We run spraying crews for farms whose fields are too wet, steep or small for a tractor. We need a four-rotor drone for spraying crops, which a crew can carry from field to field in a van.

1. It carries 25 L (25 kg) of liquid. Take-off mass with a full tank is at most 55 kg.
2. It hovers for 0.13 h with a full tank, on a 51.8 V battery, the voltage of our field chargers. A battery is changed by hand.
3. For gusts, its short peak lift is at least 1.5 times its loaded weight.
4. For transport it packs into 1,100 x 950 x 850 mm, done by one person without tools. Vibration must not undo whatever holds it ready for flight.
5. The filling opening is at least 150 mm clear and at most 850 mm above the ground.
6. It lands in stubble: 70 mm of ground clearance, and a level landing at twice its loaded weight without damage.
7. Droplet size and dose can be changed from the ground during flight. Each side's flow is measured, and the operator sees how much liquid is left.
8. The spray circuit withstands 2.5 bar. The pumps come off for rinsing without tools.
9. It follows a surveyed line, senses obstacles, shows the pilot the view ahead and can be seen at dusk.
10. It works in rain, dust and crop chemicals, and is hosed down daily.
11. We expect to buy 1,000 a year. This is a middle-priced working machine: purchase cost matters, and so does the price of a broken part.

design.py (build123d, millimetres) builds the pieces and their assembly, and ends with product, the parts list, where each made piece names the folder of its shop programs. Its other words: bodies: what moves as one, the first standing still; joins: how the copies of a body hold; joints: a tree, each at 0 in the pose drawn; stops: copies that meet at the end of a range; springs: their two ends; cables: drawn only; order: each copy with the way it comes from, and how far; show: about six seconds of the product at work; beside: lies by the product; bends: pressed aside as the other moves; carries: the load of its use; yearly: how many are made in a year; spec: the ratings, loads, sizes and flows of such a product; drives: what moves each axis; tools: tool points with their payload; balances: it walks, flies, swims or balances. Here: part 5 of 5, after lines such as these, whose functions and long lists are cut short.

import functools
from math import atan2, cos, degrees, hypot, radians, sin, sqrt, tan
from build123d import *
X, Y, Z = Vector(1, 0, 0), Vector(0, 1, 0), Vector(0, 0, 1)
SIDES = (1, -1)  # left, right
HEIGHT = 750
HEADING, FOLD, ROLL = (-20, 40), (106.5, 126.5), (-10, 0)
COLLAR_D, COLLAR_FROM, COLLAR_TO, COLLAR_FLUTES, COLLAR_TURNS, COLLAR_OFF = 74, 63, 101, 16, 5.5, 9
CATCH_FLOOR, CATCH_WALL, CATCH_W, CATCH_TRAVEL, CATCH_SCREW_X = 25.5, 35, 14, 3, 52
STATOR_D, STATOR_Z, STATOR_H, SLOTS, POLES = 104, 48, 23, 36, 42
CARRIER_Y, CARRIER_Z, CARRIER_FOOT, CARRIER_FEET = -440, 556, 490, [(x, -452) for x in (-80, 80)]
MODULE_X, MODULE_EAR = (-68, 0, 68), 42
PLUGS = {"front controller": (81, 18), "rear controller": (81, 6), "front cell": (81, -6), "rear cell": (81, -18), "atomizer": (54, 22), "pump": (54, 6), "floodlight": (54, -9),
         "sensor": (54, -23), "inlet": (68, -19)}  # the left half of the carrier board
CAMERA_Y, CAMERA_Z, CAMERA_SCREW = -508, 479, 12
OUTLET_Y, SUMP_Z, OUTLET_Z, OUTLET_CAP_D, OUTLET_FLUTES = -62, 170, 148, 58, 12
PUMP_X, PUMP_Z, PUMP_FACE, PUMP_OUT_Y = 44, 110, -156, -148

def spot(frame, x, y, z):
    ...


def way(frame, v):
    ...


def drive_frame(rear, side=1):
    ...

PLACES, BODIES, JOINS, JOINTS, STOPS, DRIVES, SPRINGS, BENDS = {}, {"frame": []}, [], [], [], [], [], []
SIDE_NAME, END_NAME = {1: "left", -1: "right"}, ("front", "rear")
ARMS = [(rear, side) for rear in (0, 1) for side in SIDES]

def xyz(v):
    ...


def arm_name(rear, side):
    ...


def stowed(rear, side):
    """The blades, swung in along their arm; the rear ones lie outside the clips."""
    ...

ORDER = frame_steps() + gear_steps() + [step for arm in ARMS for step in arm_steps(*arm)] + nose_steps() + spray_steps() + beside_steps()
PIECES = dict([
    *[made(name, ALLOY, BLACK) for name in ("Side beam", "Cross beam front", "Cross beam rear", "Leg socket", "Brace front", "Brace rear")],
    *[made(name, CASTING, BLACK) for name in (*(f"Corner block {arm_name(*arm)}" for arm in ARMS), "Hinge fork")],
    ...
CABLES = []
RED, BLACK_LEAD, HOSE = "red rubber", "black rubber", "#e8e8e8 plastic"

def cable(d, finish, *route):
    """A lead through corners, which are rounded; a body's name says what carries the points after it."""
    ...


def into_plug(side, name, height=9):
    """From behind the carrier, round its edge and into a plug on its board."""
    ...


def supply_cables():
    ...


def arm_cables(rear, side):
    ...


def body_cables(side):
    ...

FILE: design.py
def camera_cables():
    """Supply and CAN from the carrier board, and the video lead over the carrier to the radio module."""
    (x, up), lane, radio, over = PLUGS["inlet"], 1.6, MODULE_X[2] - 12, CARRIER_Z + 60
    cable(3, BLACK_LEAD, (-lane, CAMERA_Y, CAMERA_Z), (-lane, CAMERA_Y, CARRIER_Z + up), (-x, CAMERA_Y + 24, CARRIER_Z + up), into_plug(-1, "inlet")[-1])
    cable(3, BLACK_LEAD, (lane, CAMERA_Y, CAMERA_Z), (lane, CAMERA_Y, CARRIER_Z), (radio, CARRIER_Y - 30, over), (radio, CARRIER_Y + 11, over), (radio, CARRIER_Y + 11, CARRIER_Z + 35))


supply_cables()
for each in ARMS:
    arm_cables(*each)
for each in SIDES:
    body_cables(each)
camera_cables()

PEAK_THRUST = 270  # N a rotor, at 3650 rpm: the four lift twice 55 kg
SPIN = {**{f"{arm_name(rear, side)} rotor": 1440 * (side if rear else -side) for rear, side in ARMS}, **{f"{SIDE_NAME[s]} {part}": 2880 for s in SIDES for part in ("pump", "atomizer disc")}}
BLADES_IN = {k: v + SPIN.get(k, 0) for arm in ARMS for k, v in stowed(*arm).items()}
product = {
    "name": "Vector AGR agricultural spraying quadcopter drone",
    "yearly": 1000,
    "pieces": PIECES,
    "bodies": BODIES,
    "joins": JOINS,
    "joints": JOINTS,
    "stops": STOPS,
    "springs": SPRINGS,
    "bends": BENDS,
    "drives": DRIVES,
    # Supply: the battery gives 51.8 V (160 A hovering with a full tank, 400 A for seconds) through its own switch and protection to the socket and the two busbars.
    # Each rotor has its controller board, on a pair of 6 mm2 leads (40 A, 100 A for seconds) and a CAN lead; the board makes 12 V, 1 A for its gates and the tip lamp, and 3.3 V. It also reads the thermistor in its motor's winding.
    # A rotor needs 6.6 Nm and 1.85 kW to hover with a full tank, within its motor's continuous 7 Nm, and 12 Nm for its peak thrust.
    # The nose's lead has a 30 A fuse on the busbar, and the carrier board a 15 A fuse of its own. The board feeds the pumps' and atomizers' own drivers (2 A each, with a speed line), and makes three rails of 12 V, 1.6 A:
    # modules; camera, radar and flow meter, whose plugs are alike; floodlights, each switched by a MOSFET. Its 3.3 V feeds the processor and the load cells' amplifier.
    # There are no brakes or encoders. The remote control cuts the motors over CAN, the controllers time out, and the battery has its switch.
    "cables": CABLES,
    "order": ORDER,
    "balances": True,
    "beside": ["Remote control-1", "Remote control face-1", "Remote control screen-1", "Survey receiver-1"],
    "carries": [{"on": ["Tank-1"], "newtons": 250}],
    "tools": [{"on": "Tank-1", "at": [0, -50, 540], "payload_kg": 25}],
    "show": [{"move": SPIN, "seconds": 3, "steady": True},
             {"move": {f"{arm_name(*arm)} catch": -CATCH_TRAVEL for arm in ARMS}, "seconds": 0.3},
             {"move": {**BLADES_IN, **{f"{arm_name(*arm)} collar": 360 * COLLAR_TURNS for arm in ARMS}}, "seconds": 1},
             {"move": {f"{arm_name(1, s)} arm": FOLD[1] for s in SIDES}, "seconds": 1.2},
             {"move": {f"{arm_name(0, s)} arm": FOLD[0] for s in SIDES}, "seconds": 1.2}],
    "spec": {"grams": 31300, "size": [None, None, HEIGHT], "volts": 51.8, "watts": 8200, "run_hours": 0.13,
             "loads": [{"on": f"Motor base-{k + 1}", "newtons": PEAK_THRUST, "way": xyz(way(drive_frame(*arm), Z)), "at": xyz(spot(drive_frame(*arm), 0, 0, STATOR_Z))} for k, arm in enumerate(ARMS)]
             + [{"in": "Pump body-1", "bar": 2.5}],
             "flows": [{"of": "water", "bar": 0.1, "in": [0, OUTLET_Y, SUMP_Z + 20], "out": [s * PUMP_X, PUMP_OUT_Y, PUMP_Z + 55], "bore": 5} for s in SIDES]},
}
